We've been asked by an integrator to build a four-rotor tail-sitter cargo drone for one quarry customer. It flies rock samples from the pit to the lab, taking off straight up and crossing on its wings. They want five a year. Aim for €40,000 each to build, with no more than €15,000 spent up front on tooling.

It carries 8 kg in the customer's own case, 330 wide, 300 high and 150 mm deep. The case has to stay put at 3 g whichever way the aircraft points. I need 8 minutes of hover with cargo, total thrust of at least 1.5 times the loaded weight, and cruise at about 100 km/h. Touchdown is under power at up to 0.8 m/s. Parked empty on the pad, it mustn't blow over in a 15 m/s wind. The shelter gives you 3.0 x 2.4 m of floor and 1.8 m of height, everything included. Try for 27 kg empty, because two people lift it in and out.

The site already has chargers for 44.4 V packs, so stay with that voltage. The crew must be able to change packs without tools. It lives outdoors and flies in rain. Site safety also wants a radio cut-off that stops the rotors even if the autopilot has hung.

# The design

**What the quarry asks of the aircraft**

The cargo adds 8 kg to an airframe that I have to assume is heavier than hoped, so I size lift and drives for 40 kg at take-off, or 392 N. Hover then takes 98 N a rotor. At 3 g the case pushes with 8 x 9.81 x 3 = 235 N, downward in hover and sideways in cruise. A touchdown at 0.8 m/s brings 0.5 x 40 x 0.8² = 13 J.

**Four wings to fit the shelter**

At 100 km/h the air pressure is 473 Pa. With 1.2 m² of wing the lift coefficient is 392 / (473 x 1.2) = 0.7, which leaves some room before stall. One pair of wings with the same 0.36 m mean chord would need about 1.67 m of exposed span a side. That makes more than 3.3 m across before the body is counted, and the shelter has 3.0 m.

I therefore use four swept wings in two planes 900 mm apart, with the body between them. Each wing ends in a nacelle that holds a rotor above and a leg below, so one structure carries lift, thrust and landing loads. The nacelles stand 900 by 2,000 mm apart.

**Sheet, tube and printed nylon instead of moulds**

A carbon laminate would be lighter. It needs moulds for body, wings and nacelles, and at five aircraft a year the tooling limit does not allow that. The skins are 0.3 mm 6061 sheet, bonded over ribs. Flanged body ribs are laser-cut and bent from 5052. Wing ribs, nacelle shells, battery racks and brackets are sintered PA12, which takes oblique bores and hollow shapes without tooling. Nodes, tip fittings and motor seats are milled from 6061. Pins and sleeves are turned.

**Propeller, motor and hover time**

A 660 mm propeller sweeps 0.342 m², so 98 N needs about 1.06 kW of ideal flow power. At an assumed 77 % propeller efficiency that is 1.38 kW on the shaft, or 3.3 N·m at 4,000 rpm. The motor is rated at 4.5 N·m. Full thrust of 163 N needs 3.3 x 163 / 98 = 5.5 N·m, against a peak of 6.2. Direct drive does this without a reducer, and the motor's two 6001 bearings take the thrust.

With motor, controller and lead losses I count 1.9 kW a rotor. Four packs of 44.4 V and 9 Ah hold 1.6 kWh; four fifths of that lasts 10 minutes. A 500 mm propeller would need 1.32 times the power and would stay up for under 8 minutes.

**Yaw control without moving surfaces**

Propeller torque alone gives 3.3 / 98 = 0.034 N·m of yaw for each newton of thrust. A wedge under each motor leans the shaft 5° inboard. At a 1 m lever this adds sin 5° = 0.087 N·m, so yaw authority is more than three times as great, for 0.4 % of the lift. Changing the wedge changes the angle. Pitch, roll and yaw all come from rotor speed, so there are no servos or hinged surfaces.

**The load path from motor to body**

The motor seat clamps a 30 mm spine tube. Two fittings join the spine to a 30 mm main spar and a 16 mm rear spar. At each side of the body, one milled node takes the spars of both wings and two cross tubes.

Full thrust acts 909 mm outside the main spar's socket, which gives 148 N·m. If the main spar took it all, a 30 x 1 mm tube with 639 mm³ of section would see 232 MPa. That is close to the yield of 6061, so spars and spines are 7075-T6, at about 480 MPa. The sockets are slit, and the screws on their cross pins or sleeves draw them shut on the tube.

**Cargo on the balance point, packs in the nose**

The centre of the case stands 790 mm above the ground, at my estimate of the aircraft's centre of mass, so trim hardly changes when it is empty. In hover the case stands on a flanged floor under two straps. In cruise it lies on a guide. The 0.4 mm bay rib is too thin to take 235 N across its web, so each guide is a beam from the front skin to the hatch frame. The guides leave 336 mm for the 330 mm case.

The packs slide into two racks above the case, through the same 360 mm wide hatch. Quarter-turn latches, hook-and-loop straps and hand plugs keep tools out of the job.

**Legs and outriggers**

Each foot has a sliding acetal peg on a 12 N/mm polyurethane spring, preloaded to 96 N, with 27 mm of stroke. At 0.8 m/s, with the rotors still carrying the weight, the four legs sink 16.4 mm.

Wind at 15 m/s on the wings' broad faces gives about 200 N at 0.67 m height, or 134 N·m. The empty aircraft resists with 141 N·m about its feet, which leaves almost nothing for body and nacelles. Outriggers add support 985 mm from the middle, 535 mm beyond the feet. At a design load of 100 N each, the two leeward pads add 107 N·m, so the resistance rises to about 250 N·m. Their pads hang 20 mm above the ground and touch when the aircraft leans about 2°.

**Leads, cut-off and rain**

Each pack feeds one motor through an 80 A fuse, the wing's conduit and an arming plug. The 25 mm conduit passes the leads with their plugs on. A separate receiver opens the enable lines of all four controllers, whatever the autopilot does. Two packs feed the avionics, through separate converters.

Each nacelle head has a closed roof over the connectors inside it. A drip strip protects the hatch's upper seam, and body and feet have drains. The front left nacelle door has two ports.

**Assembly and service**

The bay is riveted first and takes its cross tubes, then end ribs, nodes and skins are bonded round it. Wings and nacelles are built as units, bolted or pinned on, and plugged together. The outer half of each nacelle's middle section comes off by four screws. The avionics tray comes out through a panel below the hatch. Propellers go on after the turning senses and the cut-off are checked with the arming plugs in. The plugs are out while the propellers are fitted, and go back in last.

**Check against the brief**

- Case size, 330 x 300 x 150 mm: met; 336 mm between guides, 327 mm of height free below the racks, and 169 mm from the back rails to the hatch's ribs.
- 8 kg of cargo: sized for, at 40 kg take-off; to be tested.
- 3 g on the cargo: to be tested at 235 N each way.
- 8 minutes of hover: to be tested; worked out at 10.
- Thrust of 1.5 times weight: to be tested; 4 x 163 / 392 = 1.66.
- 100 km/h: to be tested; stall is estimated near 24 m/s, or 86 km/h.
- Touchdown at 0.8 m/s: to be tested. The stroke suffices if all four feet land together. For a landing on one or two feet, the stroke and the pads' load have yet to be worked out. Above about 0.9 m/s the outrigger pads strike too, and a 2 m/s drop is beyond the legs.
- 15 m/s wind when parked: to be tested. First I must add the wind on body and nacelles to the 134 N·m, and take the loss from leaning off the 250.
- Shelter: met; 2.66 x 2.07 m over propellers and pads, 1.515 m high, against 3.0 x 2.4 x 1.8 m.
- 27 kg empty: missed. I estimate 32 kg, the price of metal instead of laminate. The specification keeps 27 kg as the target. This stays open: 5 kg must come off, or the buyer must agree to lifting without packs, which is still to be asked. Before release to the crew, the first aircraft is weighed without its four 2.4 kg packs. The handling instructions that go with each aircraft have the arming plugs pulled first and then the packs taken out for each lift, which leaves 32 - 4 x 2.4 = 22.4 kg for two people. The packs go back in, with the arming plugs still out, as soon as the aircraft stands on the pad: its hold against the wind counts on their weight, and whoever plugs them in stands between two propellers.
- 44.4 V and packs changed without tools: met.
- Rain: to be tested. The motors are open, with only varnish on their windings, and the arming plugs sit unsealed on the outside of the heads. Before release the windings need potting and the plugs a cover.
- Independent cut-off: provided; to be tested with the autopilot hung.
- €40,000 and the tooling limit: not costed. Mould-free airframe parts and bought drives serve both, but only quotes for parts and tooling can settle them.

One more weak spot remains. With no tail, the aircraft does not hold its heading in cruise by itself, so the autopilot is set to do it by thrust all the time. In cruise the aircraft lies on its right side, with the front and the rear rotors 1 m to either side of its course. With 5 N more on each rotor of one pair and 5 N less on each of the other, they turn it with 4 x 5 x 1 = 20 N·m. Whether the autopilot can hold the heading with that means is not yet shown. The turning moment of a side gust has to be worked out against it before the first cruise. The first aircraft is therefore flown at 100 km/h, loaded and empty, and the quarry gets it only if it keeps its heading in both flights.

design.py (build123d, millimetres) builds the pieces and their assembly, and ends with product, the parts list, where each made piece names the folder of its shop programs. Its other words: bodies: what moves as one, the first standing still; joins: how the copies of a body hold; joints: a tree, each at 0 in the pose drawn; after: joints that move first; holds_by: the pair that keeps a setting, or hand, or load; stops: copies that meet at the end of a range; springs: their two ends; cables: drawn only; order: each copy with the way it comes from, and how far; show: about six seconds of the product at work; carries: the load of its use; yearly: how many are made in a year; spec: the ratings, loads, sizes and flows of such a product; drives: what moves each axis; tools: tool points with their payload; balances: it walks, flies, swims or balances. Part 1 of 4:

FILE: design.py
"""Four-rotor tail-sitter cargo drone: a lifting body, four swept wings and four nacelles on which it stands."""
from functools import cache
from math import cos, degrees, hypot, radians, sin, tan

from build123d import *


# ---- Layout. An arm is one wing with its nacelle; in an arm's frame the wing lies in the plane x = 0 and runs along +y.
ARM_X, ARM_Y = 450, 1000
BOND = 0.1  # glue line
FIT, PRINT_FIT = 0.2, 0.4  # play of a stock tube in a machined and in a sintered socket
PIN_D, ROOT_SLEEVE_D, PIN_PLAY, PIN_THREAD = 7, 8, 0.2, 9.5  # cross pins and sleeves, on which the screws through a tube stop
NIP = 0.6  # each is this much shorter than its socket is wide, so the screws close the slit socket even on a tube 0.3 under size
SLIT, SLIT_SAW = 1.5, 40
PIN_HOLE, ROOT_SLEEVE_HOLE = PIN_D + PIN_PLAY, ROOT_SLEEVE_D + PIN_PLAY
DOWEL_D, DOWEL_LONG, DOWEL_HOLE, DOWEL_IN = 3, 6, 3.1, 3.5  # through one wall of a tube; sets the station and roll of what is bonded on it
M3_HOLE, M4_HOLE, M5_HOLE = 3.4, 4.5, 5.5
PILOT, RIVET_HOLE = 2.3, 3.1  # for 2.9 tapping screws and 3 mm rivets
CLINCH_HOLE, INSERT_HOLE = {3: 4.2, 5: 6.4, 6: 8.7}, {3: 4, 4: 5.6, 5: 6.4}  # for self-clinching nuts and heat-set inserts
XT90, XT90_NOSE, XT90_FLANGE, XT90_SCREWS, XT90_BACK, XT90_LONG, POLE = (22, 11), (19, 8, 11), (41, 16, 3), 32, 12, 31, 5.5  # traction connectors
XT90_CUTOUT, GX12_HOLE = (XT90[0] + 0.4, XT90[1] + 0.4), 12.2

NOSE_Z, TAIL_Z = 1200, 170
BODY_ARCS = [(66, 50), (235, 25), (720, 15), (1600, 12.5)]  # radius and turn, from the nose down; straight from there
LAND = 1.5  # flat between two rolled arcs
SKIN = 0.3
SIDE_X, SIDE_SEAM_Z, TAIL_X = 472, 880, 410
NOTCH_X, NOTCH_Z = 434, 920  # the skins' corners, open for the spars
VENT_X, VENT_Z, VENT_SIZE = 355, 510, (130, 6)
SHEET, STIFF, PLATE, BEND_R, TAB = 0.4, 0.8, 1, 1, 12  # ribs, beams and their bonding tabs
RIB_X, END_RIB_X, END_RIB_Z, SHELF, SHELF_Y = 210, 433, 866, 31, 88
RIB_TABS = [(38, 50), (72, 94), (126, 148), (178, 218), (238, 278), (298, 338), (365, 425), (452, 512), (540, 600), (628, 688), (715, 1010)]  # along the skin from the nose
SIDE_TABS = [(374, 433), (439, 498), (504, 563), (569, 628), (634, 694), (706, 1020)]
RIB_HOLES = [(-62, 1055, 56), (62, 1055, 56), (0, 985, 50), (0, 714, 100), (0, 560, 90), (0, 465, 56), (0, 365, 52), (0, 300, 28)]  # y, z, diameter
GROMMET_D, LEAD_HOLE, NOSE_GROMMET_Z, POWER_GROMMET_Z, LOW_GROMMET_Z = 20, 14, 1170, 828, 485  # the leads pass with their plugs on
LOOM_Y, CLIP_Z, CLIP_HIGH, DRAIN_PITCH = 52, (590, 770, 955), 32, 300  # cable clips on the bay ribs; drains at the tail
SPLICE_R, SPLICE_ANGLE = 72, 20  # strip under the nose seam
COLLAR_DOWEL = 12
CAP_Z, CAP_Y, CAP_R, CAP_NOSE, CAP_SCREW = 1088, 100.5, 110, (27.5, 90), (42, 1150)
COVER_POSTS = [(y, z) for half, z in ((100, 895), (18, 1072)) for y in (-half, half)]
POST_D, POST_LONG, POST_THREAD = 8, SIDE_X - SHEET - END_RIB_X, 8
PLUG_Y, OUTLET_Y, PLUG_OUT = 20, 64, 18  # signal and traction sockets for the wings, on the end rib's shelf
STROBE_Z, WHIP_Z, WHIP_BASE, WHIP_SCREW, GNSS_X, GNSS_SEAT = 428, 252, (32, 34, 6), (10, -14), 170, 3
SIDE_GNSS_Z, RANGE_RUN = 520, 960  # the second satellite antenna is on the left side, which is uppermost in cruise
PROBE_TOP, PITOT_TIP, PROBE_D, PROBE_FOOT, PROBE_SCREWS, PROBE_WALL = 1440, 1515, 42, 94, (68, 30), 1.6

# ---- Inside the body. The packs lie in the nose and the cargo on the centre of mass, which is so kept at the wings' aerodynamic centre, loaded or empty
BATTERY_SIZE, BATTERY_PLAY, BATTERY_LEAD_Y = (128, 160, 56), (0.6, 0.4), 71  # the rack guides a pack by its edges, and its faces are free to swell
RACK_WALL, RACK_GAP, RACK_MOUTH, RACK_RING, RING_WALLS, RACK_SADDLE = 1.4, 10, 60, 8, (3, 1.8), 7  # the gap is taken from the rear tube's axis
INLET_X, INLET_Y, INLET_PANEL_H = 165, 14, 128
FUSE_Y, FUSE_Z, FUSE_SCREWS, FUSE_SIZE, TAP_FUSE_SIZE = 32, 900, 54, (44, 22, 18), (34, 14, 16)  # on the bay ribs
HATCH_X, HATCH_TOP, HATCH_SILL, HATCH_LAP, HATCH_SEAM = 180, 141, 611, 14, 1  # clear opening in the rear skin, for packs and cargo
BROW_SEAM, FRAME_SEAM_X, TONGUE_X, TONGUE_RUN = 1, 100, 12, 30  # skin and frame are parted above the hatch, so each jamb can be rolled; each backs the other's seam
HATCH_RIB_X, HATCH_RIB_DEEP = 142, 14
HATCH_TABS = [(147, 161), (178, 218), (238, 278), (298, 338), (365, 415), (428, 478), (491, 541), (554, 604)]
HINGE_SIZE, HINGE_KNUCKLE, HINGE_PIN, HINGE_RIVET, HINGE_PITCH = (40, 40, 1), 4.6, 2.4, 10, {"fixed": 12, "moving": 28}
LATCH_X, LATCH_RUN, LATCH_D, LATCH_REACH, BUMPER, DRIP = 163, 178, 12, 24, (20, 10), (10, 3)
FLOOR_Z, FLOOR_Y, FLANGE, FLOOR_BEAM, RIVET_PITCH = 640, 96, 16, 20, 40  # level with the sill
LASHING_X, LASHING_Y, LASHING_SLOT = RIB_X / 2, 79, (30, 5)
RAIL_SIZE, RAIL_RIVET, BACK_RAIL_Y, BACK_RAIL_Z = (28, 14), (5, 8), 78, (720, 860)  # the back rails stop the cargo toward the front skin
GUIDE_X, GUIDE_RUN, GUIDE_H, GUIDE_WALL = 168, 460, 20, 2.5  # level with the cargo's centre; the wings lift along x, so in cruise the cargo lies on a guide
ACCESS_X, ACCESS_TOP, ACCESS_BOTTOM, ACCESS_LAP = 150, 745, 871, 12  # clear opening to the avionics under the floor
SWITCH_RUN, SWITCH_D, SWITCH_LUGS, SWITCH_DEEP = 719, 16, (7, 5), 26  # master switch
TRAY_Z, TRAY_SIZE, TRAY_FLANGE, DAMPER_X, DAMPER_Y, DAMPER = 438, (290, 110), 14, 135, 36, 13  # the tray passes through the access opening
POWER_BOARD, POWER_BOARD_HOLES, POWER_BOARD_X, BOARD_T, BOARD_POST = (140, 100), (130, 90), -55, 1.6, 10
AIR_SENSOR = (45, 1135, (24, 18, 12))  # y, z and size, on the left bay rib

# ---- Wings
LE_Z, LE_SWEEP, TE_Z, TE_SWEEP = 1255, 40, 785, 32  # where each edge would meet the body's middle plane, and its sweep
WING_SLOPES = (22, 9, 1.2, -3.9, -9.3)  # of the skin's five panels, from the nose back
WING_ROWS = {90: (30, 76, 155), 945: (27, 54, 98)}  # span station: where the first three panels end behind the leading edge
WING_RADII = (10.5, 75, 100, 350, 420)  # nose and the rolls between the panels
TE_HALF, TE_LAP, TE_SPAN = 1, 10, (120, 925)  # half thickness of the trailing edge, and the strip that closes it
WING_VENT, WING_VENT_SIZE = (360, 15), (36, 3)  # span station and depth behind the leading edge
PATCH_AT, PATCH_SIZE, PATCH_RIVETS = (270, 790), (80, 24), 62  # small plate on each face of the wing
SPAR_Z, SPAR_SWEEP, SPAR_GAP, CONDUIT_GAP = 1125, 38, 70, 39
MAIN_D, REAR_D, TUBE_WALL, SOCKET_WALL, BRIDGE, RELIEF_R = 30, 16, 1, 2, 14, 25
MAIN_ROOT, MAIN_ROOT_BOLTS = (25, 55, 78, 115), (45, 95)  # socket's floor, shoulder, slitting saw's centre and mouth along the spar
REAR_ROOT, REAR_ROOT_BOLTS = (16, 26, 36, 70), (48,)
MAIN_TIP, MAIN_RING, REAR_TIP, REAR_RING, TIP_BOLT = (34, 44, 54, 84), (0, 38), (34, 33.5, 52, 76), (10, 26), 64
CROSS_FLOOR = 3  # the shoulder on which each cross tube ends
WING_RIBS, RIB_WIDE, RIB_LONG = (135, 385, 635, 865), 12, 282
SPACER_D, SPACER_LONG = 12, (MAIN_D - REAR_D) / 2  # between the node's rear sockets and the end rib
CONDUIT_D, CONDUIT_WALL, CONDUIT_RUN = 25, 0.5, (160, 1120)  # the finished leads pass with their plugs on

# ---- Nacelles. In a nacelle's frame the wing lies toward -y; in its head's frame +x is outboard.
NACELLE_R, WALL, SEAM = 66, 1.2, 0.2
FOOT_Z, CONE_Z, FOOT_R, FOOT_TOP, HEAD_Z = 42, 100, 41, 280, 560
HEAD_ROWS = [(66, 578), (69, 660), (66, 738), (61, 846)]  # radius, z
EAR_EDGE = [(8, 837), (33, 776), (70, 742)]  # half width, z
ROOF_Z = 746  # rain runs off it between the ears
DOOR_PORTS = [(49, 373, 22), (91, 358, 8)]  # angle, z and diameter, in the front left door
SPINE_Y, SPINE_WALL = -27, 0.8
FORMER_R, FORMER_DOWEL, BAY_SCREW, BAY_ANGLE, END_SCREW = 64.5, 12, 10, 20, 12
NACELLE_INLET, HARNESS_Y = (36, 16), 36  # both plugs hang free behind the door
ESC_X, ESC_Z, ESC_SIZE, ESC_SCREWS, ARMING = 58, 653, (72, 102, 34), (62, 90), (-14, 586)
SEAT_Z, SEAT_T, SEAT_D, SEAT_ARM, WEDGE_T = 798, 6, 62, 58, 10
SEAT_BOSS, SEAT_PIN, SEAT_SLIT, SEAT_WINDOWS, SEAT_WINDOW_D, WEDGE_BORE = 30, 20, 21, [(0, 7), (0, SPINE_Y)], 24, 36
SEAT_ANGLES, EAR_SCREW_X = (25, 145, 215, 335), 2.5  # both are off the middle, so the wedge fits its seat, and the seat its head, one way only
MOTOR_SCREW_SINK, MOTOR_SCREW_BORE = 3, 8  # of the heads under the wedge's upper face
CANT = 5  # each shaft leans inboard, for yaw authority
MOTOR_D, MOTOR_PCD, MOTOR_HUB, PROP_PCD, PROP_PILOT = 110, 50, 77, 23, 10  # 4 x M4 on 50 below, 4 x M4 on 23 round a 10 pilot above
PROP_D, PROP_HUB, SPINNER_D, SPINNER_H, CUP_H, CUP_FLOOR, CUP_WALL, CUP_SCREW = 660, 14, 58, 82, 11, 3, 1.5, 7
BLADE_ROWS = [(14, 26, 0, 11), (45, 34, 24, 8), (80, 50, 34, 6), (120, 56, 27, 5), (180, 49, 18.5, 4), (250, 36, 13.5, 3), (305, 24, 11, 2), (PROP_D / 2, 11, 10.5, 1.2)]  # radius, chord, twist, thickness
PEG_D, PEG_Z = 25, 15
SPRING_Z, SPRING_H, SPRING_FREE, SPRING_BORE, POCKET_D, DECK_T = 74, 56, 64, 9, 33, 4  # the spring has room to bulge
PEG_PLAY, PEG_THREADS, REBOUND_D = 0.6, (22, 12), 6  # M8 for the tip, M5 for the rebound screw
PEG_LONG, STROKE, SPINE_Z = SPRING_Z - PEG_Z, FOOT_Z - PEG_Z, SPRING_Z + SPRING_H + DECK_T
PLATE_ARC, PLATE_Z, PLATE_H, PLATE_ANGLE = 46, 112, 110, 123  # data plate on the front right foot

# ---- Outriggers
BAND_Z, BAND_H, BAND_T = 505, 40, 3.5
BAND_SCREWS, HARD_POINT_H = [(-70, 0), (-16, -11), (-16, 11)], 34  # angle and height from the middle
ROD_PIN, ROD_SLOPE, ROD_D, ROD_RUN, ROD_END_LONG, PAD_PIN = (82, 500), 45, 16, (30, 625), 62, 595
EYE_D, CLEVIS_HALF, ROD_WALL, STAY_WALL = 12, 11, 0.8, 0.6
PAD_X, PAD_Z, PAD_D = 535, 20, 100
STAY_D, STAY_RUN, STAY_FLAT, STAY_FOOT_Y, STAY_PAD_Y = 10, (-9, PAD_X), 45, 31, 6  # two stays in a narrow V

SUB, CUT = Mode.SUBTRACT, Mode.INTERSECT
UP, HERE = (Align.CENTER, Align.CENTER, Align.MIN), [Location()]
SIDE_LEAN = degrees((SIDE_X - TAIL_X) / hypot(SIDE_X - TAIL_X, SIDE_SEAM_Z - TAIL_Z))
SPAR_WAY = Vector(0, cos(radians(SPAR_SWEEP)), -sin(radians(SPAR_SWEEP)))
SPAR_LONG = (ARM_Y + SPINE_Y) / SPAR_WAY.Y  # from the body's middle plane to the spine
REAR_Z, CONDUIT_Z = (SPAR_Z - gap / SPAR_WAY.Y for gap in (SPAR_GAP, CONDUIT_GAP))
LOW_TUBE_Z = FLOOR_Z - STIFF - REAR_D / 2
RAIL_Z = TRAY_Z - DAMPER
RACK_HALF = (BATTERY_SIZE[0] + BATTERY_PLAY[0]) / 2 + RACK_WALL
RACK_X, CELL_H = RACK_HALF + BOND / 2, BATTERY_SIZE[2] + BATTERY_PLAY[1]
CELL_Z = (REAR_Z + RACK_GAP, REAR_Z - RACK_GAP - CELL_H)  # the upper packs feed the front motors, the lower ones the rear
RACK_Z, INLET_Z = (CELL_Z[1] - RACK_WALL, CELL_Z[0] + CELL_H + RACK_WALL), [z + CELL_H / 2 for z in CELL_Z]
STAY_Z = FOOT_Z - STAY_WALL
ROD_WAY = Vector(cos(radians(ROD_SLOPE)), 0, -sin(radians(ROD_SLOPE)))


# ======== Shared features
def along(at, way, across=None):
    """A place at a point, with its z along a way."""
    return Plane(origin=at, x_dir=across, z_dir=way).location


def polar(r, angle):
    return r * cos(radians(angle)), r * sin(radians(angle))


def radial(r, angle, z):
    """A place on a round wall, with its z outward."""
    return along((*polar(r, angle), z), (*polar(1, angle), 0))


def corners(wide, high):
    return [(x * wide / 2, y * high / 2) for x in (-1, 1) for y in (-1, 1)]


def rounds(places, d, start, end, mode=Mode.ADD):
    """Bosses, or with SUB holes, from start to end along each place's z."""
    with Locations(*places), Locations((0, 0, start)):
        Cylinder(d / 2, end - start, align=UP, mode=mode)


def block(x, y, z, mode=Mode.ADD):
    """A box between two values on each axis."""
    with Locations((sum(x) / 2, sum(y) / 2, sum(z) / 2)):
        Box(abs(x[1] - x[0]), abs(y[1] - y[0]), abs(z[1] - z[0]), mode=mode)


def turned(points, mode=Mode.ADD):
    """A profile of (radius, z), revolved."""
    with BuildSketch(Plane.XZ) as profile:
        with BuildLine():
            Polyline(*points, close=True)
        make_face()
    revolve(profile.sketch, Axis.Z, mode=mode)


def mirrored(part):
    with BuildPart() as other:
        add(part)
        mirror(about=Plane.YZ, mode=Mode.REPLACE)
    return other.part


def tube(d, start, end, holes=(), wall=TUBE_WALL, dowels=()):
    """Stock tube along z, with cross holes (z, diameter) along x and dowel holes (z, angle) in one wall."""
    with BuildPart() as piece:
        with BuildSketch(Plane.XY.offset(start)):
            Circle(d / 2)
            Circle(d / 2 - wall, mode=SUB)
        extrude(amount=end - start)
        for z, hole in holes:
            rounds([along((0, 0, z), (1, 0, 0))], hole, -d, d, SUB)
        for z, angle in dowels:
            rounds([radial(0, angle, z)], DOWEL_HOLE, 0, d, SUB)
    return piece.part


def xt90_cutout(places, deep):
    with Locations(*places):
        Box(*XT90_CUTOUT, 2 * deep, mode=SUB)


def xt90_screws(places):
    return [place * Pos(k * XT90_SCREWS / 2, 0) for place in places for k in (1, -1)]


# ======== Body
def body_stretches():
    """The half section from the nose down: (start along the skin, length, radius or 0)."""
    run, out = 0, []
    for radius, turn in BODY_ARCS:
        out += [(run, LAND, 0), (run + LAND, radius * radians(turn), radius)]
        run += LAND + radius * radians(turn)
    return out + [(run, NOSE_Z, 0)]


def on_body(run, inset=0):
    """y, z and slope of the section, so far along the skin from the nose and so far under it."""
    y, z, slope = 0, NOSE_Z, 0
    for start, length, radius in body_stretches():
        step = min(max(run - start, 0), length)
        turn = step / radius if radius else 0
        chord = 2 * radius * sin(turn / 2) if radius else step
        y, z, slope = y + chord * cos(slope + turn / 2), z - chord * sin(slope + turn / 2), slope + turn
    return y - inset * sin(slope), z - inset * cos(slope), slope


def on_skin(x, run, inset=0):
    """A place on the rear skin: z outward, y down the skin."""
    y, z, slope = on_body(run, inset)
    return along((x, y, z), (0, sin(slope), cos(slope)), (1, 0, 0))


def aft_run(z):
    """How far along the skin a height on its straight aft part lies."""
    start = body_stretches()[-1][0]
    return start + (on_body(start)[1] - z) / sin(on_body(start)[2])


def body_edges(first, last, inset):
    edges = []
    for start, length, radius in body_stretches():
        a, b = max(start, first), min(start + length, last)
        if b > a:
            points = [on_body(run, inset)[:2] for run in (a, (a + b) / 2, b)]
            edges.append(Edge.make_three_point_arc(*points) if radius else Edge.make_line(points[0], points[2]))
    return edges


def body_strip(first, last, inset, thick):
    """Section of a sheet that follows the skin."""
    with BuildSketch(Plane.YZ) as strip:
        with BuildLine():
            add(body_edges(first, last, inset) + body_edges(first, last, inset + thick))
            for run in (first, last):
                Line(on_body(run, inset)[:2], on_body(run, inset + thick)[:2])
        make_face()
    return strip.sketch


def body_section(inset):
    with BuildSketch() as whole:
        with BuildLine():
            add(body_edges(0, TAIL_RUN, inset))
            end = on_body(TAIL_RUN, inset)[:2]
            Polyline(end, (0, end[1]), (0, NOSE_Z - inset))
        make_face()
        mirror(about=Plane.YZ)
    return whole.sketch


@cache
def body_form(inset):
    """The whole section as a long prism: what sits on the body is trimmed by it."""
    with BuildPart() as form:
        with BuildSketch(Plane.YZ):
            add(body_section(inset))
        extrude(amount=2 * ARM_X, both=True)
    return form.part


TAIL_RUN = aft_run(TAIL_Z)
UNDER_SKIN = SKIN + BOND
SPLICE_Z = NOSE_Z - UNDER_SKIN - SPLICE_R
RANGE_LEAD_RUN = RANGE_RUN - 45
SWITCH_AT = on_skin(0, SWITCH_RUN)
HINGE_RUN, HATCH_FRAME_END = HATCH_SILL + HATCH_LAP - HATCH_SEAM / 2, HATCH_SILL + HATCH_LAP + HINGE_SIZE[1] / 2
HINGES = [on_skin(side * HATCH_RIB_X, HINGE_RUN) for side in (1, -1)]
LATCHES = [on_skin(side * LATCH_X, LATCH_RUN) * Rot(0, 0, 90 - 90 * side) for side in (1, -1)]
ACCESS_SCREWS = [on_skin(i * (ACCESS_X + ACCESS_LAP / 2), (ACCESS_TOP + ACCESS_BOTTOM + j * (ACCESS_BOTTOM - ACCESS_TOP + ACCESS_LAP)) / 2) for i in (-1, 0, 1) for j in (-1, 0, 1) if i or j]


def hinge_rivets(leaf, hinges=HINGES):
    """Those of the two leaves are staggered, so their heads pass when the hatch hangs open."""
    return [hinge * Pos(k * HINGE_PITCH[leaf] / 2, HINGE_RIVET if leaf == "fixed" else -HINGE_RIVET) for hinge in hinges for k in (1, -1)]


def hatch_sheet(margin, inset, thick, mode=Mode.ADD):
    """A sheet that follows the rear skin, so much larger than the hatch's clear opening."""
    extrude(body_strip(HATCH_TOP - margin, HATCH_SILL + margin, inset, thick), amount=HATCH_X + margin, both=True, mode=mode)


def access_sheet(margin, inset, thick, mode=Mode.ADD, above=0):
    """The same for the access opening."""
    extrude(body_strip(ACCESS_TOP - margin - above, ACCESS_BOTTOM + margin, inset, thick), amount=ACCESS_X + margin, both=True, mode=mode)


def nose_holes():
    """For the probe's screws and hoses and the antenna's lead."""
    rounds([Pos(x, y, NOSE_Z) for x, y in corners(*PROBE_SCREWS)], 4, -10, 10, SUB)
    rounds([Pos(0, 0, NOSE_Z)], 16, -10, 10, SUB)
    rounds([Pos(GNSS_X, 0, NOSE_Z)], LEAD_HOLE, -10, 10, SUB)


def body_skin():
    with BuildPart() as skin:
        extrude(body_strip(0, TAIL_RUN, 0, SKIN), amount=SIDE_X + 1, both=True)
        with BuildSketch(Plane.XZ):
            half = [(TAIL_X, TAIL_Z - 1), (SIDE_X, SIDE_SEAM_Z), (SIDE_X, NOTCH_Z), (NOTCH_X, NOTCH_Z), (NOTCH_X, NOSE_Z + 1)]
            Polygon(*half, *[(-x, z) for x, z in half[::-1]], align=None)
        extrude(amount=200, both=True, mode=CUT)
    return skin.part


def make_front_skin():
    with BuildPart() as skin:
        add(body_skin(), rotation=(0, 0, 180))
        with BuildSketch(Rot(0, 0, 180) * on_skin(-VENT_X, aft_run(VENT_Z))):
            SlotOverall(*VENT_SIZE)
        extrude(amount=2, both=True, mode=SUB)
        nose_holes()
    return skin.part


def make_rear_skin():
    with BuildPart() as skin:
        add(body_skin())
        hatch_sheet(HATCH_LAP, -2, 4, SUB)
        access_sheet(ACCESS_LAP, -2, 4, SUB)
        extrude(body_strip(0, HATCH_TOP, -2, 4), amount=BROW_SEAM / 2, both=True, mode=SUB)
        rounds([on_skin(0, RANGE_LEAD_RUN)], LEAD_HOLE, -2, 2, SUB)  # the rangefinder's lead
        rounds([on_skin(k * DRAIN_PITCH, TAIL_RUN - 13) for k in (-1, 0, 1)], 4, -2, 2, SUB)
        rounds([SWITCH_AT], SWITCH_D + 0.2, -2, 2, SUB)
        rounds(hinge_rivets("fixed"), RIVET_HOLE, -2, 2, SUB)
        nose_holes()
    return skin.part


def hatch_blank():
    with BuildPart() as blank:
        hatch_sheet(HATCH_LAP - HATCH_SEAM, 0, SHEET)
        rounds(hinge_rivets("moving"), RIVET_HOLE, -3, 3, SUB)
    return blank.part


def make_hatch():
    """Hinged at the sill; open, it hangs down the rear skin"""
    with BuildPart() as hatch:
        add(hatch_blank())
        rounds(LATCHES, LATCH_D + 0.2, -3, 3, SUB)
    return hatch.part


def make_hatch_frame():
    with BuildPart() as frame:
        extrude(body_strip(HATCH_TOP - 2 * HATCH_LAP, HATCH_FRAME_END, UNDER_SKIN, STIFF), amount=HATCH_X + 2 * HATCH_LAP, both=True)
        extrude(body_strip(TONGUE_RUN, HATCH_TOP, UNDER_SKIN, STIFF), amount=TONGUE_X, both=True)
        hatch_sheet(0, -2, 6, SUB)
        block((FRAME_SEAM_X, FRAME_SEAM_X + BROW_SEAM), (0, 200), (REAR_Z, NOSE_Z), SUB)
        rounds(hinge_rivets("fixed"), RIVET_HOLE, -3, 3, SUB)
        with BuildSketch(*[hinge * Pos(0, -HINGE_RIVET - 3) for hinge in HINGES]):  # the hatch's rivets pass the sill
            RectangleRounded(HINGE_SIZE[0], 14, 3)
        extrude(amount=-3, mode=SUB)
    return frame.part


def make_hatch_rib():
    """Runs from a hinge up to a latch"""
    point = lambda run, depth=SHEET + BOND + BEND_R + SHEET: on_body(run, depth)[:2]
    runs = [run for tab in HATCH_TABS for run in tab]
    with BuildPart() as rib:
        with BuildSketch():
            Polygon(*[point(run) for run in runs[::-1]], *[point(run, HATCH_RIB_DEEP) for run in runs], align=None)
        extrude(amount=SHEET, dir=(0, 0, 1))
        for first, last in HATCH_TABS:
            flange(point(last), point(first), SHEET, TAB)
    return rib.part


def drip_strip_section():
    long, high = DRIP
    return [(-long / 2, 0), (long / 2, 0), (long / 2, high), (-long / 2, 0.8)]


def make_drip_strip():
    """Throws the rain that runs down the nose clear of the hatch's upper seam"""
    with BuildPart() as strip:
        with BuildSketch(Plane.YZ):
            Polygon(*drip_strip_section(), align=None)
        extrude(amount=HATCH_X + 2 * HATCH_LAP, both=True)
    return strip.part


def make_access_panel():
    with BuildPart() as panel:
        access_sheet(ACCESS_LAP - HATCH_SEAM, 0, SHEET)
        rounds(ACCESS_SCREWS, M3_HOLE, -3, 3, SUB)
        rounds([on_skin(side * ACCESS_X / 2, ACCESS_BOTTOM + ACCESS_LAP) for side in (1, -1)], 14, -3, 3, SUB)  # nail notches
    return panel.part


def make_access_frame():
    with BuildPart() as frame:
        access_sheet(2 * ACCESS_LAP, UNDER_SKIN, PLATE, above=SWITCH_D)
        access_sheet(0, -2, 6, SUB)
        rounds(ACCESS_SCREWS, CLINCH_HOLE[3], -3, 3, SUB)
        rounds([SWITCH_AT], SWITCH_D + 0.2, -3, 3, SUB)
    return frame.part


def make_nose_splice():
    with BuildPart() as splice:
        with BuildSketch(Plane.YZ.shift_origin((0, 0, SPLICE_Z))):
            with BuildLine():
                outer, inner = CenterArc((0, 0), SPLICE_R, 90 - SPLICE_ANGLE, 2 * SPLICE_ANGLE), CenterArc((0, 0), SPLICE_R - SHEET, 90 - SPLICE_ANGLE, 2 * SPLICE_ANGLE)
                for end, land in ((0, outer % 0 * -LAND), (1, outer % 1 * LAND)):
                    Polyline(outer @ end, outer @ end + land, inner @ end + land, inner @ end)
            make_face()
        extrude(amount=NOTCH_X - 3, both=True)
        nose_holes()
    return splice.part


def tail_strip_section():
    (y0, z0, _), (y1, z1, _) = on_body(TAIL_RUN, UNDER_SKIN), on_body(TAIL_RUN - 10, UNDER_SKIN)
    return [(y0, z0 - TAIL_Z), (y1, z1 - TAIL_Z), (-y1, z1 - TAIL_Z), (-y0, z0 - TAIL_Z)]


def make_tail_strip():
    with BuildPart() as strip:
        with BuildSketch(Plane.YZ):
            Polygon(*tail_strip_section(), align=None)
        extrude(amount=TAIL_X, both=True)
    return strip.part


def flange(a, b, thick, high, way=1):
    """A flange bent from the edge a-b of a web that lies on z = 0, on that edge's right; high is taken over the web; way -1 bends it down."""
    edge = Vector(b) - Vector(a)
    with BuildSketch(Plane(origin=(*b, thick / 2), x_dir=(edge.Y, -edge.X, 0), z_dir=-edge)) as section:
        with Locations((0, way * (BEND_R + thick / 2))):
            Circle(BEND_R + thick)
            Circle(BEND_R, mode=SUB)
            Rectangle(high, high, align=(Align.MIN, Align.MAX if way > 0 else Align.MIN), mode=CUT)
            with Locations((BEND_R, 0)):
                Rectangle(thick, high - BEND_R - thick, align=(Align.MIN, Align.MIN if way > 0 else Align.MAX))
    extrude(section.sketch, amount=edge.length, dir=-edge)


def tabbed_web(tabs, thick, top=(), bottom=(), height=lambda z: z):
    """A web inside the body's section with a bonding tab along each stretch of skin in tabs; top and bottom are further corners of its right half."""
    point = lambda run: (lambda y, z, _: (y, height(z)))(*on_body(run, UNDER_SKIN + BEND_R + thick))
    half = [*(point(run) for run in top), *(point(run) for tab in tabs for run in tab), *bottom]
    with BuildSketch() as web:
        Polygon(*half[::-1], *[(-y, z) for y, z in half], align=None)
    extrude(web.sketch, amount=thick, dir=(0, 0, 1))
    for first, last in tabs:
        (y0, z0), (y1, z1) = point(first), point(last)
        flange((y1, z1), (y0, z0), thick, TAB)
        flange((-y0, z0), (-y1, z1), thick, TAB)


FLOOR_RIVETS = [((k - 1.5) * RIVET_PITCH, FLOOR_Z + FLANGE / 2) for k in range(4)]
TRAY_RAIL_RIVETS = [(side * DAMPER_Y + k * RAIL_RIVET[0], RAIL_Z - RAIL_RIVET[1]) for side in (1, -1) for k in (1, -1)]
BACK_RAIL_RIVETS = [(-BACK_RAIL_Y - RAIL_RIVET[1], z + k * RAIL_RIVET[0]) for z in BACK_RAIL_Z for k in (1, -1)]
RIB_RIVETS = FLOOR_RIVETS + TRAY_RAIL_RIVETS + BACK_RAIL_RIVETS
RIB_GROMMETS = [(0, NOSE_GROMMET_Z), *((side * y, z) for y, z in ((FUSE_Y, POWER_GROMMET_Z), (LOOM_Y, LOW_GROMMET_Z)) for side in (1, -1))]
FUSE_HOLES = [(side * FUSE_Y, FUSE_Z + k * FUSE_SCREWS / 2) for side in (1, -1) for k in (1, -1)]


def make_bay_rib():
    """Wall of the cargo bay: it hangs on the cross tubes and carries floor, rails and fuses; turned round, it serves the other side"""
    with BuildPart() as rib:
        tabbed_web(RIB_TABS, SHEET, top=(8, 24))
        for y, z, d in [*RIB_HOLES, (0, SPAR_Z, MAIN_D + 0.3), (0, REAR_Z, REAR_D + 0.3), (0, LOW_TUBE_Z, REAR_D + 0.3)]:
            rounds([Pos(y, z)], d, -1, 1, SUB)
        rounds(RIB_GROMMETS, GROMMET_D, -1, 1, SUB)
        rounds(FUSE_HOLES, M3_HOLE, -1, 1, SUB)
        rounds(RIB_RIVETS + [(-y, z) for y, z in BACK_RAIL_RIVETS], RIVET_HOLE, -1, 1, SUB)
    return rib.part


def root_bolts(apex, runs):
    """y and z of the bolts through a node's two sockets."""
    return [(side * run * SPAR_WAY.Y, apex + run * SPAR_WAY.Z) for side in (1, -1) for run in runs]


CAP_SCREWS = [(side * CAP_SCREW[0], CAP_SCREW[1]) for side in (1, -1)]
SHELF_Z = END_RIB_Z - BEND_R


def make_end_rib():
    """Carries the node, the nuts of the wing bolts and, on a shelf, the sockets for the wings' leads"""
    on_shelf = lambda reach: [along((y, SHELF_Z, -PLUG_OUT), (0, 1, 0), (1, 0, 0)) for y in (-reach, reach)]
    with BuildPart() as rib:
        tabbed_web(RIB_TABS[:6], PLATE, top=(8, 24), bottom=[(110, END_RIB_Z + 14), (SHELF_Y, END_RIB_Z)])
        flange((-SHELF_Y, END_RIB_Z), (SHELF_Y, END_RIB_Z), PLATE, SHELF + PLATE, -1)
        for places, d in (([(0, SPAR_Z)], MAIN_D + 0.3), ([(0, REAR_Z)], REAR_D + 0.3), ([(-52, 940), (52, 940)], 88), ([(-78, 1018), (78, 1018)], 44), (COVER_POSTS, M3_HOLE), (CAP_SCREWS, CLINCH_HOLE[3]),
                          (root_bolts(SPAR_Z, MAIN_ROOT_BOLTS), CLINCH_HOLE[6]), (root_bolts(REAR_Z, REAR_ROOT_BOLTS), CLINCH_HOLE[5])):
            rounds(places, d, -1, 2, SUB)
        rounds(on_shelf(PLUG_Y), GX12_HOLE, -5, 5, SUB)
        xt90_cutout(on_shelf(OUTLET_Y), 5)
        rounds(xt90_screws(on_shelf(OUTLET_Y)), M3_HOLE, -5, 5, SUB)
    return rib.part


WHIP_SCREWS = [(side * WHIP_SCREW[0], WHIP_SCREW[1]) for side in (1, -1)]


def down_side(z):
    """A height on the leaning side panel, from its upper edge."""
    return (z - SIDE_SEAM_Z) / cos(radians(SIDE_LEAN))


def make_body_side():
    with BuildPart() as side:
        y, z, _ = on_body(TAIL_RUN - 11, UNDER_SKIN + BEND_R + SHEET)
        tabbed_web(SIDE_TABS, SHEET, bottom=[(y, down_side(z))], height=down_side)
        rounds([(0, down_side(STROBE_Z)), (0, down_side(WHIP_Z))], LEAD_HOLE, -1, 1, SUB)
        rounds([(x, down_side(WHIP_Z) - y) for x, y in WHIP_SCREWS], M3_HOLE, -1, 1, SUB)
    return side.part


def make_antenna_side():
    """The left side, with a hole for the satellite antenna's lead"""
    with BuildPart() as side:
        add(make_body_side())
        rounds([(0, down_side(SIDE_GNSS_Z))], LEAD_HOLE, -1, 1, SUB)
    return side.part


def make_antenna_base():
    """Holds a whip's SMA bulkhead; it comes off from outside, with the whip and its lead."""
    wide, long, high = WHIP_BASE
    with BuildPart() as base:
        with BuildSketch(), Locations((0, WHIP_SCREW[1] / 3)):
            RectangleRounded(wide, long, 6)
        extrude(amount=high)
        chamfer(base.edges().group_by(Axis.Z)[-1], 1.5)
        rounds(HERE, LEAD_HOLE, 0, high - 2, SUB)
        rounds(HERE, 6.5, 0, high, SUB)  # SMA bulkhead hole
        rounds(WHIP_SCREWS, M3_HOLE, 0, high, SUB)
        rounds(WHIP_SCREWS, 6.5, high / 2, high, SUB)
    return base.part


def make_antenna_block():
    """Bonded inside the body's side, for the screws of the base"""
    with BuildPart() as piece:
        with BuildSketch():
            SlotCenterToCenter(2 * WHIP_SCREW[0], 9)
        extrude(amount=8)
        rounds([(x, 0) for x, _ in WHIP_SCREWS], PILOT, 0, 8, SUB)
    return piece.part


def make_side_cover():
    with BuildPart() as cover:
        with BuildSketch():
            add(body_section(0.8))
            with Locations((0, (SIDE_SEAM_Z + CAP_Z) / 2 - 0.5)):
                Rectangle(300, CAP_Z - SIDE_SEAM_Z, mode=CUT)
        extrude(amount=SHEET)
        rounds(COVER_POSTS, M3_HOLE, -1, 1, SUB)
    return cover.part


def make_cover_post():
    with BuildPart() as post:
        Cylinder(POST_D / 2, POST_LONG, align=UP)
        chamfer(post.edges().filter_by(GeomType.CIRCLE), 0.4)
        rounds(HERE, 2.5, 0, POST_LONG, SUB)
        rounds([Location(), Pos(0, 0, POST_LONG - POST_THREAD)], 3, 0, POST_THREAD, SUB)
    return post.part


def make_node_spacer():
    with BuildPart() as spacer:
        Cylinder(SPACER_D / 2, SPACER_LONG, align=UP)
        chamfer(spacer.edges().filter_by(GeomType.CIRCLE), 0.4)
        Hole(M5_HOLE / 2)
    return spacer.part


def cross_pin(d, tube_d, bore, tapped=0):
    """Passes through a socket and its tube; tapped M5 at both ends, or plain for a bolt"""
    long = tube_d + 2 * SOCKET_WALL - NIP
    with BuildPart() as pin:
        Cylinder(d / 2, long, align=UP)
        chamfer(pin.edges().filter_by(GeomType.CIRCLE), 0.3)
        rounds(HERE, bore, 0, long, SUB)
        if tapped:
            rounds([Location(), Pos(0, 0, long - tapped)], 5, 0, tapped, SUB)
    return pin.part


def make_long_pin():
    return cross_pin(PIN_D, MAIN_D, 4.2, PIN_THREAD)


def make_short_pin():
    return cross_pin(PIN_D, REAR_D, 4.2, PIN_THREAD)


def make_main_root_sleeve():
    return cross_pin(ROOT_SLEEVE_D, MAIN_D, 6 + PIN_PLAY)


def make_rear_root_sleeve():
    return cross_pin(PIN_D, REAR_D, 5 + PIN_PLAY)


def beam(half, high, end_high, end_way):
    """A channel that spans the bay: its web lies under z = 0, its long flanges hang down, and its end flanges go on the bay ribs."""
    x, y, relief = RIB_X - BEND_R - STIFF, half - BEND_R - STIFF, 2
    with BuildPart() as piece:
        with BuildSketch() as web:
            Rectangle(2 * x, 2 * y)
            chamfer(web.vertices(), relief)
        extrude(amount=STIFF)
        for k in (1, -1):
            flange((k * x, -k * (y - relief)), (k * x, k * (y - relief)), STIFF, end_high, end_way)
            flange((k * (x - relief), k * y), (-k * (x - relief), k * y), STIFF, high, -1)
    with Locations((0, 0, -STIFF)):
        add(piece.part)


def make_cargo_floor():
    with BuildPart() as floor:
        beam(FLOOR_Y, FLOOR_BEAM, FLANGE, 1)
        rounds([along((0, y, z - FLOOR_Z), (1, 0, 0)) for y, z in FLOOR_RIVETS], RIVET_HOLE, -RIB_X - 1, RIB_X + 1, SUB)
        with BuildSketch(), GridLocations(2 * LASHING_X, 2 * LASHING_Y, 2, 2):
            SlotOverall(*LASHING_SLOT)
        extrude(amount=-STIFF, mode=SUB)
    return floor.part


def make_rail():
    """Two stand behind the cargo, and two carry the avionics tray's dampers"""
    wide, high = RAIL_SIZE
    with BuildPart() as rail:
        beam(wide / 2, high, high, -1)
        rounds([along((0, k * RAIL_RIVET[0], -RAIL_RIVET[1]), (1, 0, 0)) for k in (1, -1)], RIVET_HOLE, -RIB_X - 1, RIB_X + 1, SUB)
        rounds([(-DAMPER_X, 0), (DAMPER_X, 0)], M3_HOLE, -STIFF, 0, SUB)
    return rail.part


def make_cargo_guide():
    """A beam along a bay rib, from the front skin to the hatch frame: it centres the cargo, keeps it off the fuses and carries it in cruise"""
    (front, _, slope), rear = on_body(GUIDE_RUN, UNDER_SKIN), on_body(GUIDE_RUN, UNDER_SKIN + STIFF + BOND)[0]
    wall, half = RIB_X - BOND, GUIDE_H / 2
    bevel = half * tan(slope - radians(90))
    with BuildPart() as guide:
        with BuildSketch() as plan:
            Polygon((wall, -front), (wall, rear), (HATCH_X + GUIDE_WALL, rear), (GUIDE_X, BACK_RAIL_Y), (GUIDE_X, -front), align=None)
        extrude(amount=half, both=True)
        for side in (1, -1):
            with BuildSketch(Plane.XY.offset(side * GUIDE_WALL / 2)):
                add(plan.sketch)
                offset(amount=-GUIDE_WALL)
            extrude(amount=side * GUIDE_H, mode=SUB)
        with BuildSketch(Plane.YZ):  # its ends have the skin's slope both ways, so that turned over it serves the other side
            Polygon((rear, 0), (rear - bevel, half), (bevel - front, half), (-front, 0), (bevel - front, -half), (rear - bevel, -half), align=None)
        extrude(amount=RIB_X, mode=CUT)
    return guide.part


def make_battery_rack():
    """Hangs on both cross tubes; two packs slide into it from the hatch"""
    (low, high), front, inner = RACK_Z, -BATTERY_SIZE[1] / 2, RACK_HALF - RACK_WALL
    tubes, middle = [(along((0, 0, z), (1, 0, 0)), d + PRINT_FIT) for z, d in ((SPAR_Z, MAIN_D), (REAR_Z, REAR_D))], (front + RACK_MOUTH) / 2
    with BuildPart() as rack:
        block((-RACK_HALF, RACK_HALF), (front - RACK_WALL, RACK_MOUTH), (low, high))
        block((-inner, inner), (front - RACK_WALL, RACK_MOUTH), (REAR_Z - RACK_GAP + RACK_WALL, REAR_Z + RACK_GAP - RACK_WALL), SUB)
        for side in (1, -1):
            with BuildSketch(Plane.YZ.offset(side * (RACK_HALF - RACK_WALL / 2))):
                Polygon((-48, high), (48, high), (10, SPAR_Z + 14), (-10, SPAR_Z + 14), align=None)
            extrude(amount=RACK_WALL / 2, both=True)
            for (axis, d), wall in zip(tubes, RING_WALLS):
                rounds([axis], d + 2 * wall, *sorted((side * (RACK_HALF - RACK_RING), side * RACK_HALF)))
        for z in CELL_Z:
            block((-inner, inner), (front, RACK_MOUTH), (z, z + CELL_H), SUB)
            with BuildSketch(Plane.XZ.offset(-RACK_MOUTH)), Locations((0, z + CELL_H / 2)):  # lead-in
                Rectangle(2 * inner + 1, CELL_H + 1)
            extrude(amount=2, taper=14, mode=SUB)
            with BuildSketch(Plane.XZ.offset(-front)), Locations((0, z + CELL_H / 2)):
                RectangleRounded(100, 34, 8)
            extrude(amount=RACK_WALL, mode=SUB)
            rounds([along((0, middle + 45 * k, z + CELL_H / 2), (1, 0, 0)) for k in (-1, 0, 1)], 34, -RACK_HALF, RACK_HALF, SUB)
        with BuildSketch(Plane.XY.offset(low)):
            for first, last in ((front + 8, -RACK_SADDLE), (RACK_SADDLE, RACK_MOUTH - 8)):
                with Locations((0, (first + last) / 2)):
                    RectangleRounded(100, last - first, 8)
        extrude(amount=high - low, mode=SUB)
        block((-RACK_HALF, RACK_HALF), (-RACK_SADDLE, RACK_SADDLE), (high, SPAR_Z))  # a saddle ties both rings together; the strap passes through it
        block((-14, 14), (-RACK_SADDLE, RACK_SADDLE), (high, high + 2), SUB)
        for axis, d in tubes:
            rounds([axis], d, -RACK_HALF, RACK_HALF, SUB)
    return rack.part


PANEL_INLETS = [along((INLET_X, INLET_Y, z - REAR_Z), (0, 1, 0), (0, 0, 1)) for z in INLET_Z]


def make_inlet_panel():
    """Between a rack and a bay rib, on the rear tube: the plugs of two packs go into it, with finger room all round"""
    ends, half = (2 * RACK_X + BOND / 2, RIB_X - BOND), INLET_PANEL_H / 2
    with BuildPart() as panel:
        block(ends, (INLET_Y - 1.6, INLET_Y), (-half, half))
        for x, way in zip(ends, (1, -1)):
            block((x, x + way * RACK_WALL), (-INLET_Y, INLET_Y), (-half, half))
        for z in (-half, -14, 14 - WALL, half - WALL):
            block(ends, (4, INLET_Y), (z, z + WALL))
        rounds([along((0, 0, 0), (1, 0, 0))], REAR_D + PRINT_FIT + 2 * RACK_WALL, *ends)
        block(ends, (0, INLET_Y), (-RACK_WALL, RACK_WALL))
        rounds(xt90_screws(PANEL_INLETS), 7, -8, 0)
        rounds(xt90_screws(PANEL_INLETS), PILOT, -8, 0, SUB)
        xt90_cutout(PANEL_INLETS, 8)
        rounds([along((0, 0, 0), (1, 0, 0))], REAR_D + PRINT_FIT, 0, RIB_X, SUB)
    return panel.part


def make_avionics_tray():
    """A stiff channel on four dampers, for the autopilot, radios and distribution board"""
    x, y = TRAY_SIZE[0] / 2, TRAY_SIZE[1] / 2 - BEND_R - PLATE
    with BuildPart() as tray:
        Box(2 * x, 2 * y, PLATE, align=UP)
        for k in (1, -1):
            flange((k * x, k * y), (-k * x, k * y), PLATE, TRAY_FLANGE)
        rounds(corners(2 * DAMPER_X, 2 * DAMPER_Y), M3_HOLE, 0, PLATE, SUB)
        rounds([(POWER_BOARD_X + x, y) for x, y in corners(*POWER_BOARD_HOLES)], M3_HOLE, 0, PLATE, SUB)
        with BuildSketch(), Locations((POWER_BOARD_X, 0)):
            RectangleRounded(110, 70, 12)
        extrude(amount=PLATE, mode=SUB)
    return tray.part


def collar(d):
    """Spreads a cross tube's load into a rib"""
    with BuildPart() as piece:
        r = (d + PRINT_FIT) / 2
        turned([(r + 0.5, 0), (r + 12, 0), (r + 12, 2), (r + 4, 2), (r + 2, 4), (r + 2, 20), (r, 20), (r, 0.5)])
    return piece.part


def make_large_collar():
    with BuildPart() as piece:
        add(collar(MAIN_D))
        rounds([radial(0, 0, COLLAR_DOWEL)], DOWEL_HOLE, 0, MAIN_D, SUB)
    return piece.part


def make_small_collar():
    return collar(REAR_D)


# Cut lists: diameter, from, to, cross holes, wall, dowel holes
MAIN_HALF, REAR_HALF = MAIN_D / 2 + SOCKET_WALL, REAR_D / 2 + SOCKET_WALL
MAIN_TIP_Z, REAR_TIP_Z = (z + SPAR_LONG * SPAR_WAY.Z for z in (SPAR_Z, REAR_Z))
SPINE_BOLTS = (REAR_TIP_Z + sum(REAR_RING) / 2, MAIN_TIP_Z + sum(MAIN_RING) / 2, SEAT_Z - SEAT_PIN)
NOSE_DOWELS = [(side * (RIB_X + SHEET + BOND + COLLAR_DOWEL), 90 - 90 * side) for side in (1, -1)]
SPAR_DOWELS = [((WING_RIBS[-1] + RIB_WIDE / 2) / SPAR_WAY.Y, 0)]
SPINE_DOWELS = [(z, 90) for z in (FOOT_TOP - FORMER_DOWEL, BAND_Z, HEAD_Z + FORMER_DOWEL)]
NOSE_TUBE = (MAIN_D, CROSS_FLOOR - ARM_X - MAIN_HALF, ARM_X + MAIN_HALF - CROSS_FLOOR, [], TUBE_WALL, NOSE_DOWELS)
REAR_TUBE = (REAR_D, CROSS_FLOOR - ARM_X - REAR_HALF, ARM_X + REAR_HALF - CROSS_FLOOR)
FLOOR_TUBE = (REAR_D, -RIB_X - 22, RIB_X + 22)
MAIN_SPAR = (MAIN_D, MAIN_ROOT[0] + 1, round(SPAR_LONG) - MAIN_TIP[0] - 1, [*((run, ROOT_SLEEVE_HOLE) for run in MAIN_ROOT_BOLTS), (SPAR_LONG - TIP_BOLT, PIN_HOLE)], TUBE_WALL, SPAR_DOWELS)
REAR_SPAR = (REAR_D, REAR_ROOT[0] + 1, round(SPAR_LONG) - REAR_TIP[0] - 1, [(run, PIN_HOLE) for run in (*REAR_ROOT_BOLTS, SPAR_LONG - TIP_BOLT)], TUBE_WALL, SPAR_DOWELS)
CONDUIT = (CONDUIT_D, *CONDUIT_RUN, [], CONDUIT_WALL)
SPINE = (MAIN_D, SPINE_Z, SEAT_Z, [(z, PIN_HOLE) for z in SPINE_BOLTS], SPINE_WALL, SPINE_DOWELS)
OUTRIGGER_ROD = (ROD_D, *ROD_RUN, [(PAD_PIN, M5_HOLE)], ROD_WALL)


def make_nose_tube():
    return tube(*NOSE_TUBE)


def make_rear_tube():
    return tube(*REAR_TUBE)


def make_floor_tube():
    return tube(*FLOOR_TUBE)


def leg(angle, run, aside=0, apex=0):
    """A point so far along a socket that leaves (0, apex) at an angle, and so far to its left."""
    return tuple(a + b + c for a, b, c in zip(polar(run, angle), polar(aside, angle + 90), (0, apex)))


def slit_aside(d):
    """How far from a socket's axis the slitting saw's centre runs."""
    return d / 2 + SLIT_SAW / 2 - 3


def socket(angle, d, runs, apex=0):
    """Bores a square leg for its tube, with a lead-in, takes off its corners beyond the shoulder, and slits both its walls."""
    floor, shoulder, slit, mouth = runs
    axis = along((0, apex, 0), (*polar(1, angle), 0), (0, 0, 1))
    with BuildSketch(Plane(axis).offset(shoulder)) as waste:
        Rectangle(MAIN_D + 6, d + 6)
        RegularPolygon(d / 2 + SOCKET_WALL, 8, major_radius=False, rotation=22.5, mode=SUB)
    extrude(waste.sketch, amount=mouth - shoulder, mode=SUB)
    rounds([axis], d + FIT, floor, mouth, SUB)
    with Locations(axis * Pos(0, 0, mouth - 0.5)):
        Cone((d + FIT) / 2, (d + FIT) / 2 + 0.5, 0.5, align=UP, mode=SUB)
    for side in (1, -1):
        with BuildSketch() as cut:
            SlotCenterPoint(*(leg(angle, run, side * slit_aside(d), apex) for run in (mouth, slit)), SLIT_SAW)
        extrude(cut.sketch, amount=SLIT / 2, both=True, mode=SUB)


NODE_LEGS, REAR_APEX, RELIEF_ASIDE = (-SPAR_SWEEP, SPAR_SWEEP - 180), REAR_Z - SPAR_Z, MAIN_HALF + 3
NODE_SOCKETS = [(MAIN_D, MAIN_ROOT, 0, MAIN_ROOT_BOLTS, ROOT_SLEEVE_HOLE), (REAR_D, REAR_ROOT, REAR_APEX, REAR_ROOT_BOLTS, PIN_HOLE)]  # tube, runs, apex, bolts and their hole


def node_outline():
    right, drop = NODE_LEGS[0], BRIDGE / 2 * tan(radians(SPAR_SWEEP))
    inner = [(BRIDGE / 2, -MAIN_HALF / SPAR_WAY.Y - drop), (BRIDGE / 2, REAR_APEX + REAR_HALF / SPAR_WAY.Y - drop)]
    half = [leg(right, 0, MAIN_HALF), *(leg(right, MAIN_ROOT[-1], k * MAIN_HALF) for k in (1, -1)), *inner, *(leg(right, REAR_ROOT[-1], k * REAR_HALF, REAR_APEX) for k in (1, -1))]
    crotch, other = (0, REAR_APEX - REAR_HALF / SPAR_WAY.Y), [(-x, y) for x, y in half]
    with BuildSketch() as outline:
        with BuildLine():
            Polyline(*half, crotch, *other[::-1])
            ThreePointArc(other[0], (0, MAIN_HALF), half[0])
        make_face()
        fillet([outline.vertices().sort_by_distance(at)[0] for at in (crotch, *inner, *((-x, y) for x, y in inner))], 10)
    return outline.sketch

def make_main_node():
    """Joins all four spars of a front and a rear wing to both cross tubes. In one piece, it sets their spacing and cannot turn on a tube; +z is inboard"""
    top = (0, -RELIEF_ASIDE / SPAR_WAY.Y)
    with BuildPart() as node:
        extrude(node_outline(), amount=MAIN_HALF, both=True)
        for side in (1, -1):  # the bridge and the rear sockets are thinner
            with BuildSketch(Plane.XY.offset(side * REAR_HALF)) as relief:
                Polygon(top, leg(NODE_LEGS[1], 240, RELIEF_ASIDE), leg(NODE_LEGS[0], 240, -RELIEF_ASIDE), align=None)
                fillet(relief.vertices().sort_by(Axis.Y)[-1], RELIEF_R)
            extrude(amount=side * MAIN_HALF, mode=SUB)
        for d, runs, apex, bolts, hole in NODE_SOCKETS:
            for angle in NODE_LEGS:
                socket(angle, d, runs, apex)
            rounds([(0, apex)], d + FIT, CROSS_FLOOR - d / 2 - SOCKET_WALL, d, SUB)
            rounds([(0, apex)], d - 4, -d, d, SUB)
            with Locations((0, apex, d / 2 + SOCKET_WALL - 0.5)):
                Cone((d + FIT) / 2, (d + FIT) / 2 + 0.5, 0.5, align=UP, mode=SUB)
            rounds(root_bolts(apex, bolts), hole, -d, d, SUB)
    return node.part


def cap_form(inset):
    """The two wings' noses carried on over the body's corner."""
    with BuildPart() as form:
        for k in range(-5, 6):
            y = k * (CAP_Y + 2) / 5
            crown = LE_Z - CAP_R / cos(radians(LE_SWEEP)) + max(CAP_R**2 - y**2, 0) ** 0.5
            top = crown if abs(y) < CAP_R * sin(radians(LE_SWEEP)) else leading_edge(abs(y))
            with BuildSketch(Plane.XZ.offset(y)), Locations((0, top - CAP_NOSE[1])):
                Ellipse(CAP_NOSE[0] - inset, CAP_NOSE[1] - 1.4 * inset)
                Rectangle(2 * (CAP_NOSE[0] - inset), CAP_NOSE[1] + 10, align=(Align.CENTER, Align.MAX))
        loft()
        block((-40, 40), (inset - CAP_Y, CAP_Y - inset), (CAP_Z - inset, LE_Z), CUT)
    return form.part


def make_corner_cap():
    screws = [along((END_RIB_X - ARM_X, y, z), (1, 0, 0)) for y, z in CAP_SCREWS]
    with BuildPart() as room:
        add(cap_form(1.5))
        rounds(screws, 10, 0, 60, SUB)
    with BuildPart() as body:
        add(body_form(-0.3))
        block((-40, NOTCH_X - ARM_X + 2), (-200, 200), (CAP_Z - 10, LE_Z), CUT)
        rounds(screws, 11, 0, 60, SUB)
    with BuildPart() as cap:
        add(cap_form(0))
        for cut in (room, body):
            add(cut.part, mode=SUB)
        rounds(screws, M3_HOLE, -1, 60, SUB)
        rounds(screws, 7, 3, 60, SUB)
    return cap.part


def probe_form(inset):
    r, foot, z = PROBE_D / 2 - inset, PROBE_FOOT / 2 - inset, NOSE_Z
    with BuildPart() as form:
        with BuildSketch(Plane.XZ):
            with BuildLine():
                Polyline((5.5 - inset, PROBE_TOP), (0, PROBE_TOP), (0, z - 25), (foot, z - 25), (foot, z + 2 - inset))
                TangentArc((r, z + 50), (foot, z + 2 - inset), tangent=(0, -1))
                Line((r, z + 50), (r, PROBE_TOP - 70))
                TangentArc((r, PROBE_TOP - 70), (5.5 - inset, PROBE_TOP), tangent=(0, 1))
            make_face()
        revolve(axis=Axis.Z)
    return form.part


def make_probe_mast():
    screws = [Pos(x, y, NOSE_Z) for x, y in corners(*PROBE_SCREWS)]
    with BuildPart() as room:
        add(probe_form(PROBE_WALL))
        block((-30, 30), (-30, 30), (PROBE_TOP - 30, PROBE_TOP), SUB)
        rounds(screws, 10, -25, 30, SUB)
    with BuildPart() as mast:
        add(probe_form(0))
        add(room.part, mode=SUB)
        add(body_form(-0.02), mode=SUB)
        rounds(HERE, 6.3, PROBE_TOP - 30, PROBE_TOP, SUB)
        rounds(screws, M3_HOLE, -10, 30, SUB)
        rounds(screws, 7, 2, 30, SUB)
    return mast.part


def make_nose_block():
    """Under the probe; its two saddles sit on the nose tube, against the rings of the racks"""
    x, y = PROBE_SCREWS[0] / 2, PROBE_SCREWS[1] / 2
    with BuildPart() as piece:
        block((-x - 6, x + 6), (-y - 6, y + 6), (NOSE_Z - 9, NOSE_Z))
        for side in (-x, x):
            block((side - 1.5, side + 1.5), (-y + 1, y - 1), (SPAR_Z, NOSE_Z))
            for rib in (-10, 10):
                block((side - 6, side + 6), (rib - 1.5, rib + 1.5), (SPAR_Z, NOSE_Z))
            rounds([along((0, 0, SPAR_Z), (side, 0, 0))], MAIN_D + 8, RACK_RING + PRINT_FIT, x + 6)
        block((-x, x), (-11.5, -8.5), (SPAR_Z + MAIN_D / 2 + 5, NOSE_Z))  # the hoses leave on the open side
        block((-50, 50), (-50, 50), (SPAR_Z - MAIN_D, SPAR_Z + 2), SUB)
        rounds(corners(*PROBE_SCREWS), 8, NOSE_Z - 16, NOSE_Z)
        rounds([along((0, 0, SPLICE_Z), (1, 0, 0))], 2 * (SPLICE_R - SHEET - BOND), -50, 50, CUT)
        rounds([along((0, 0, SPAR_Z), (1, 0, 0))], MAIN_D + PRINT_FIT, -50, 50, SUB)
        rounds(corners(*PROBE_SCREWS), PILOT, NOSE_Z - 14, NOSE_Z, SUB)
        rounds(HERE, 18, NOSE_Z - 20, NOSE_Z, SUB)
    return piece.part


def make_antenna_seat():
    with BuildPart() as seat:
        rounds(HERE, 32, NOSE_Z - 5, NOSE_Z + GNSS_SEAT)
        add(body_form(-BOND), mode=SUB)
        rounds(HERE, LEAD_HOLE, NOSE_Z - 5, NOSE_Z + GNSS_SEAT, SUB)
    return seat.part


def make_range_bracket():
    """Holds the rangefinder plumb on the sloping rear skin"""
    y, z, _ = on_body(RANGE_RUN)
    with BuildPart() as bracket:
        block((-21, 21), (y - 10, y + 30), (z - 14, z + 14))
        add(body_form(-BOND), mode=SUB)
        block((-18 - PRINT_FIT / 2, 18 + PRINT_FIT / 2), (y + 6, y + 27 + PRINT_FIT), (z - 14, z + 11), SUB)
        rounds([Pos(0, y + 18, z)], LEAD_HOLE, 0, 20, SUB)
    return bracket.part


# ======== Wings
def leading_edge(y):
    return LE_Z - y * tan(radians(LE_SWEEP))


def trailing_edge(y):
    return TE_Z - y * tan(radians(TE_SWEEP))


def wing_corners(inset):
    """The faceted section at root and tip, before its edges are rolled: (half thickness, y, z) from nose to tail."""
    slopes, rows = [tan(radians(a)) for a in WING_SLOPES], []
    for y, ends in WING_ROWS.items():
        across = slopes[0] / cos(radians(LE_SWEEP))
        heights = [WING_RADII[0] * (hypot(1, across) - across)]  # each panel: half thickness = height + slope x depth
        for k, depth in enumerate(ends):
            heights.append(heights[-1] + (slopes[k] - slopes[k + 1]) * depth)
        rows.append((y, heights + [TE_HALF - slopes[-1] * (leading_edge(y) - trailing_edge(y))]))
    (y0, root), (y1, tip) = rows
    shifts = [inset * hypot(1, m, (b - a) / (y1 - y0) - m * tan(radians(LE_SWEEP))) for m, a, b in zip(slopes, root, tip)]
    sections = []
    for y, heights in rows:
        lines = [(0, 0), *((m, h - shift) for m, h, shift in zip(slopes, heights, shifts)), (0, 0)]
        depths = [((h1 - h0) / (m0 - m1), m0, h0) for (m0, h0), (m1, h1) in zip(lines, lines[1:])]
        sections.append([(h + m * depth, y, leading_edge(y) - depth) for depth, m, h in depths])
    return sections


@cache
def wing_form(inset):
    """The solid wing, so far under its outer face."""
    root, tip = ([Vector(p) for p in half + [(-x, y, z) for x, y, z in half[-2:0:-1]]] for half in wing_corners(inset))
    panels = [root, tip, *([root[k - 1], root[k], tip[k], tip[k - 1]] for k in range(len(root)))]
    with BuildPart() as form:
        add(Solid(Shell([Face(Wire.make_polygon(panel)) for panel in panels])))
        for k, radius in enumerate(WING_RADII):
            fillet([form.edges().sort_by_distance((root[j] + tip[j]) / 2)[0] for j in {k, -k}], radius - inset)
    return form.part


def on_wing(panel, side, y, z, way):
    """A place on one of the skin's flat panels: z outward, and x as near to a way as the panel allows."""
    root, tip = wing_corners(0)
    a, b, c = (Vector(side * corner[0], *corner[1:]) for corner in (root[panel], tip[panel], root[panel + 1]))
    normal = (c - a).cross(b - a).normalized() * side
    return along((a.X - (normal.Y * (y - a.Y) + normal.Z * (z - a.Z)) / normal.X, y, z), normal, Vector(way) - normal * normal.dot(Vector(way)))


PATCHES = [on_wing(3, side, *PATCH_AT, (0, 0, 1)) for side in (1, -1)]
PATCH_HOLES = [Pos(k * PATCH_RIVETS / 2, 0) for k in (1, -1)]
TE_AXIS = along((0, 0, TE_Z), (0, *polar(1, -TE_SWEEP)), (-1, 0, 0))  # z runs out along the trailing edge, and y forward


def make_wing_skin():
    """One sheet, bent round the nose and drawn down on the ribs; both its edges are bonded on the edge strip."""
    with BuildPart() as skin:
        add(wing_form(0))
        add(wing_form(SKIN), mode=SUB)
        with BuildSketch(Plane.YZ):
            Polygon((CAP_Y + 1, trailing_edge(CAP_Y + 1)), (ARM_Y, trailing_edge(ARM_Y)), (ARM_Y, LE_Z), (CAP_Y + 1, LE_Z), align=None)
        extrude(amount=50, both=True, mode=CUT)
        add(body_form(-0.8), mode=SUB)
        rounds([Pos(0, ARM_Y)], 2 * NACELLE_R + 1.6, 0, HEAD_Z, SUB)
        rounds([along(Vector(0, 0, z) + SPAR_WAY * (SPAR_LONG - TIP_BOLT), (1, 0, 0)) for z in (SPAR_Z, REAR_Z)], 15, -40, 40, SUB)  # for the tip pins
        with BuildSketch(*[on_wing(0, side, WING_VENT[0], leading_edge(WING_VENT[0]) - WING_VENT[1], (0, *polar(1, -LE_SWEEP))) for side in (1, -1)]):
            SlotOverall(*WING_VENT_SIZE)
        extrude(amount=1, both=True, mode=SUB)
        rounds([patch * hole for patch in PATCHES for hole in PATCH_HOLES], RIVET_HOLE, -1, 1, SUB)
    return skin.part
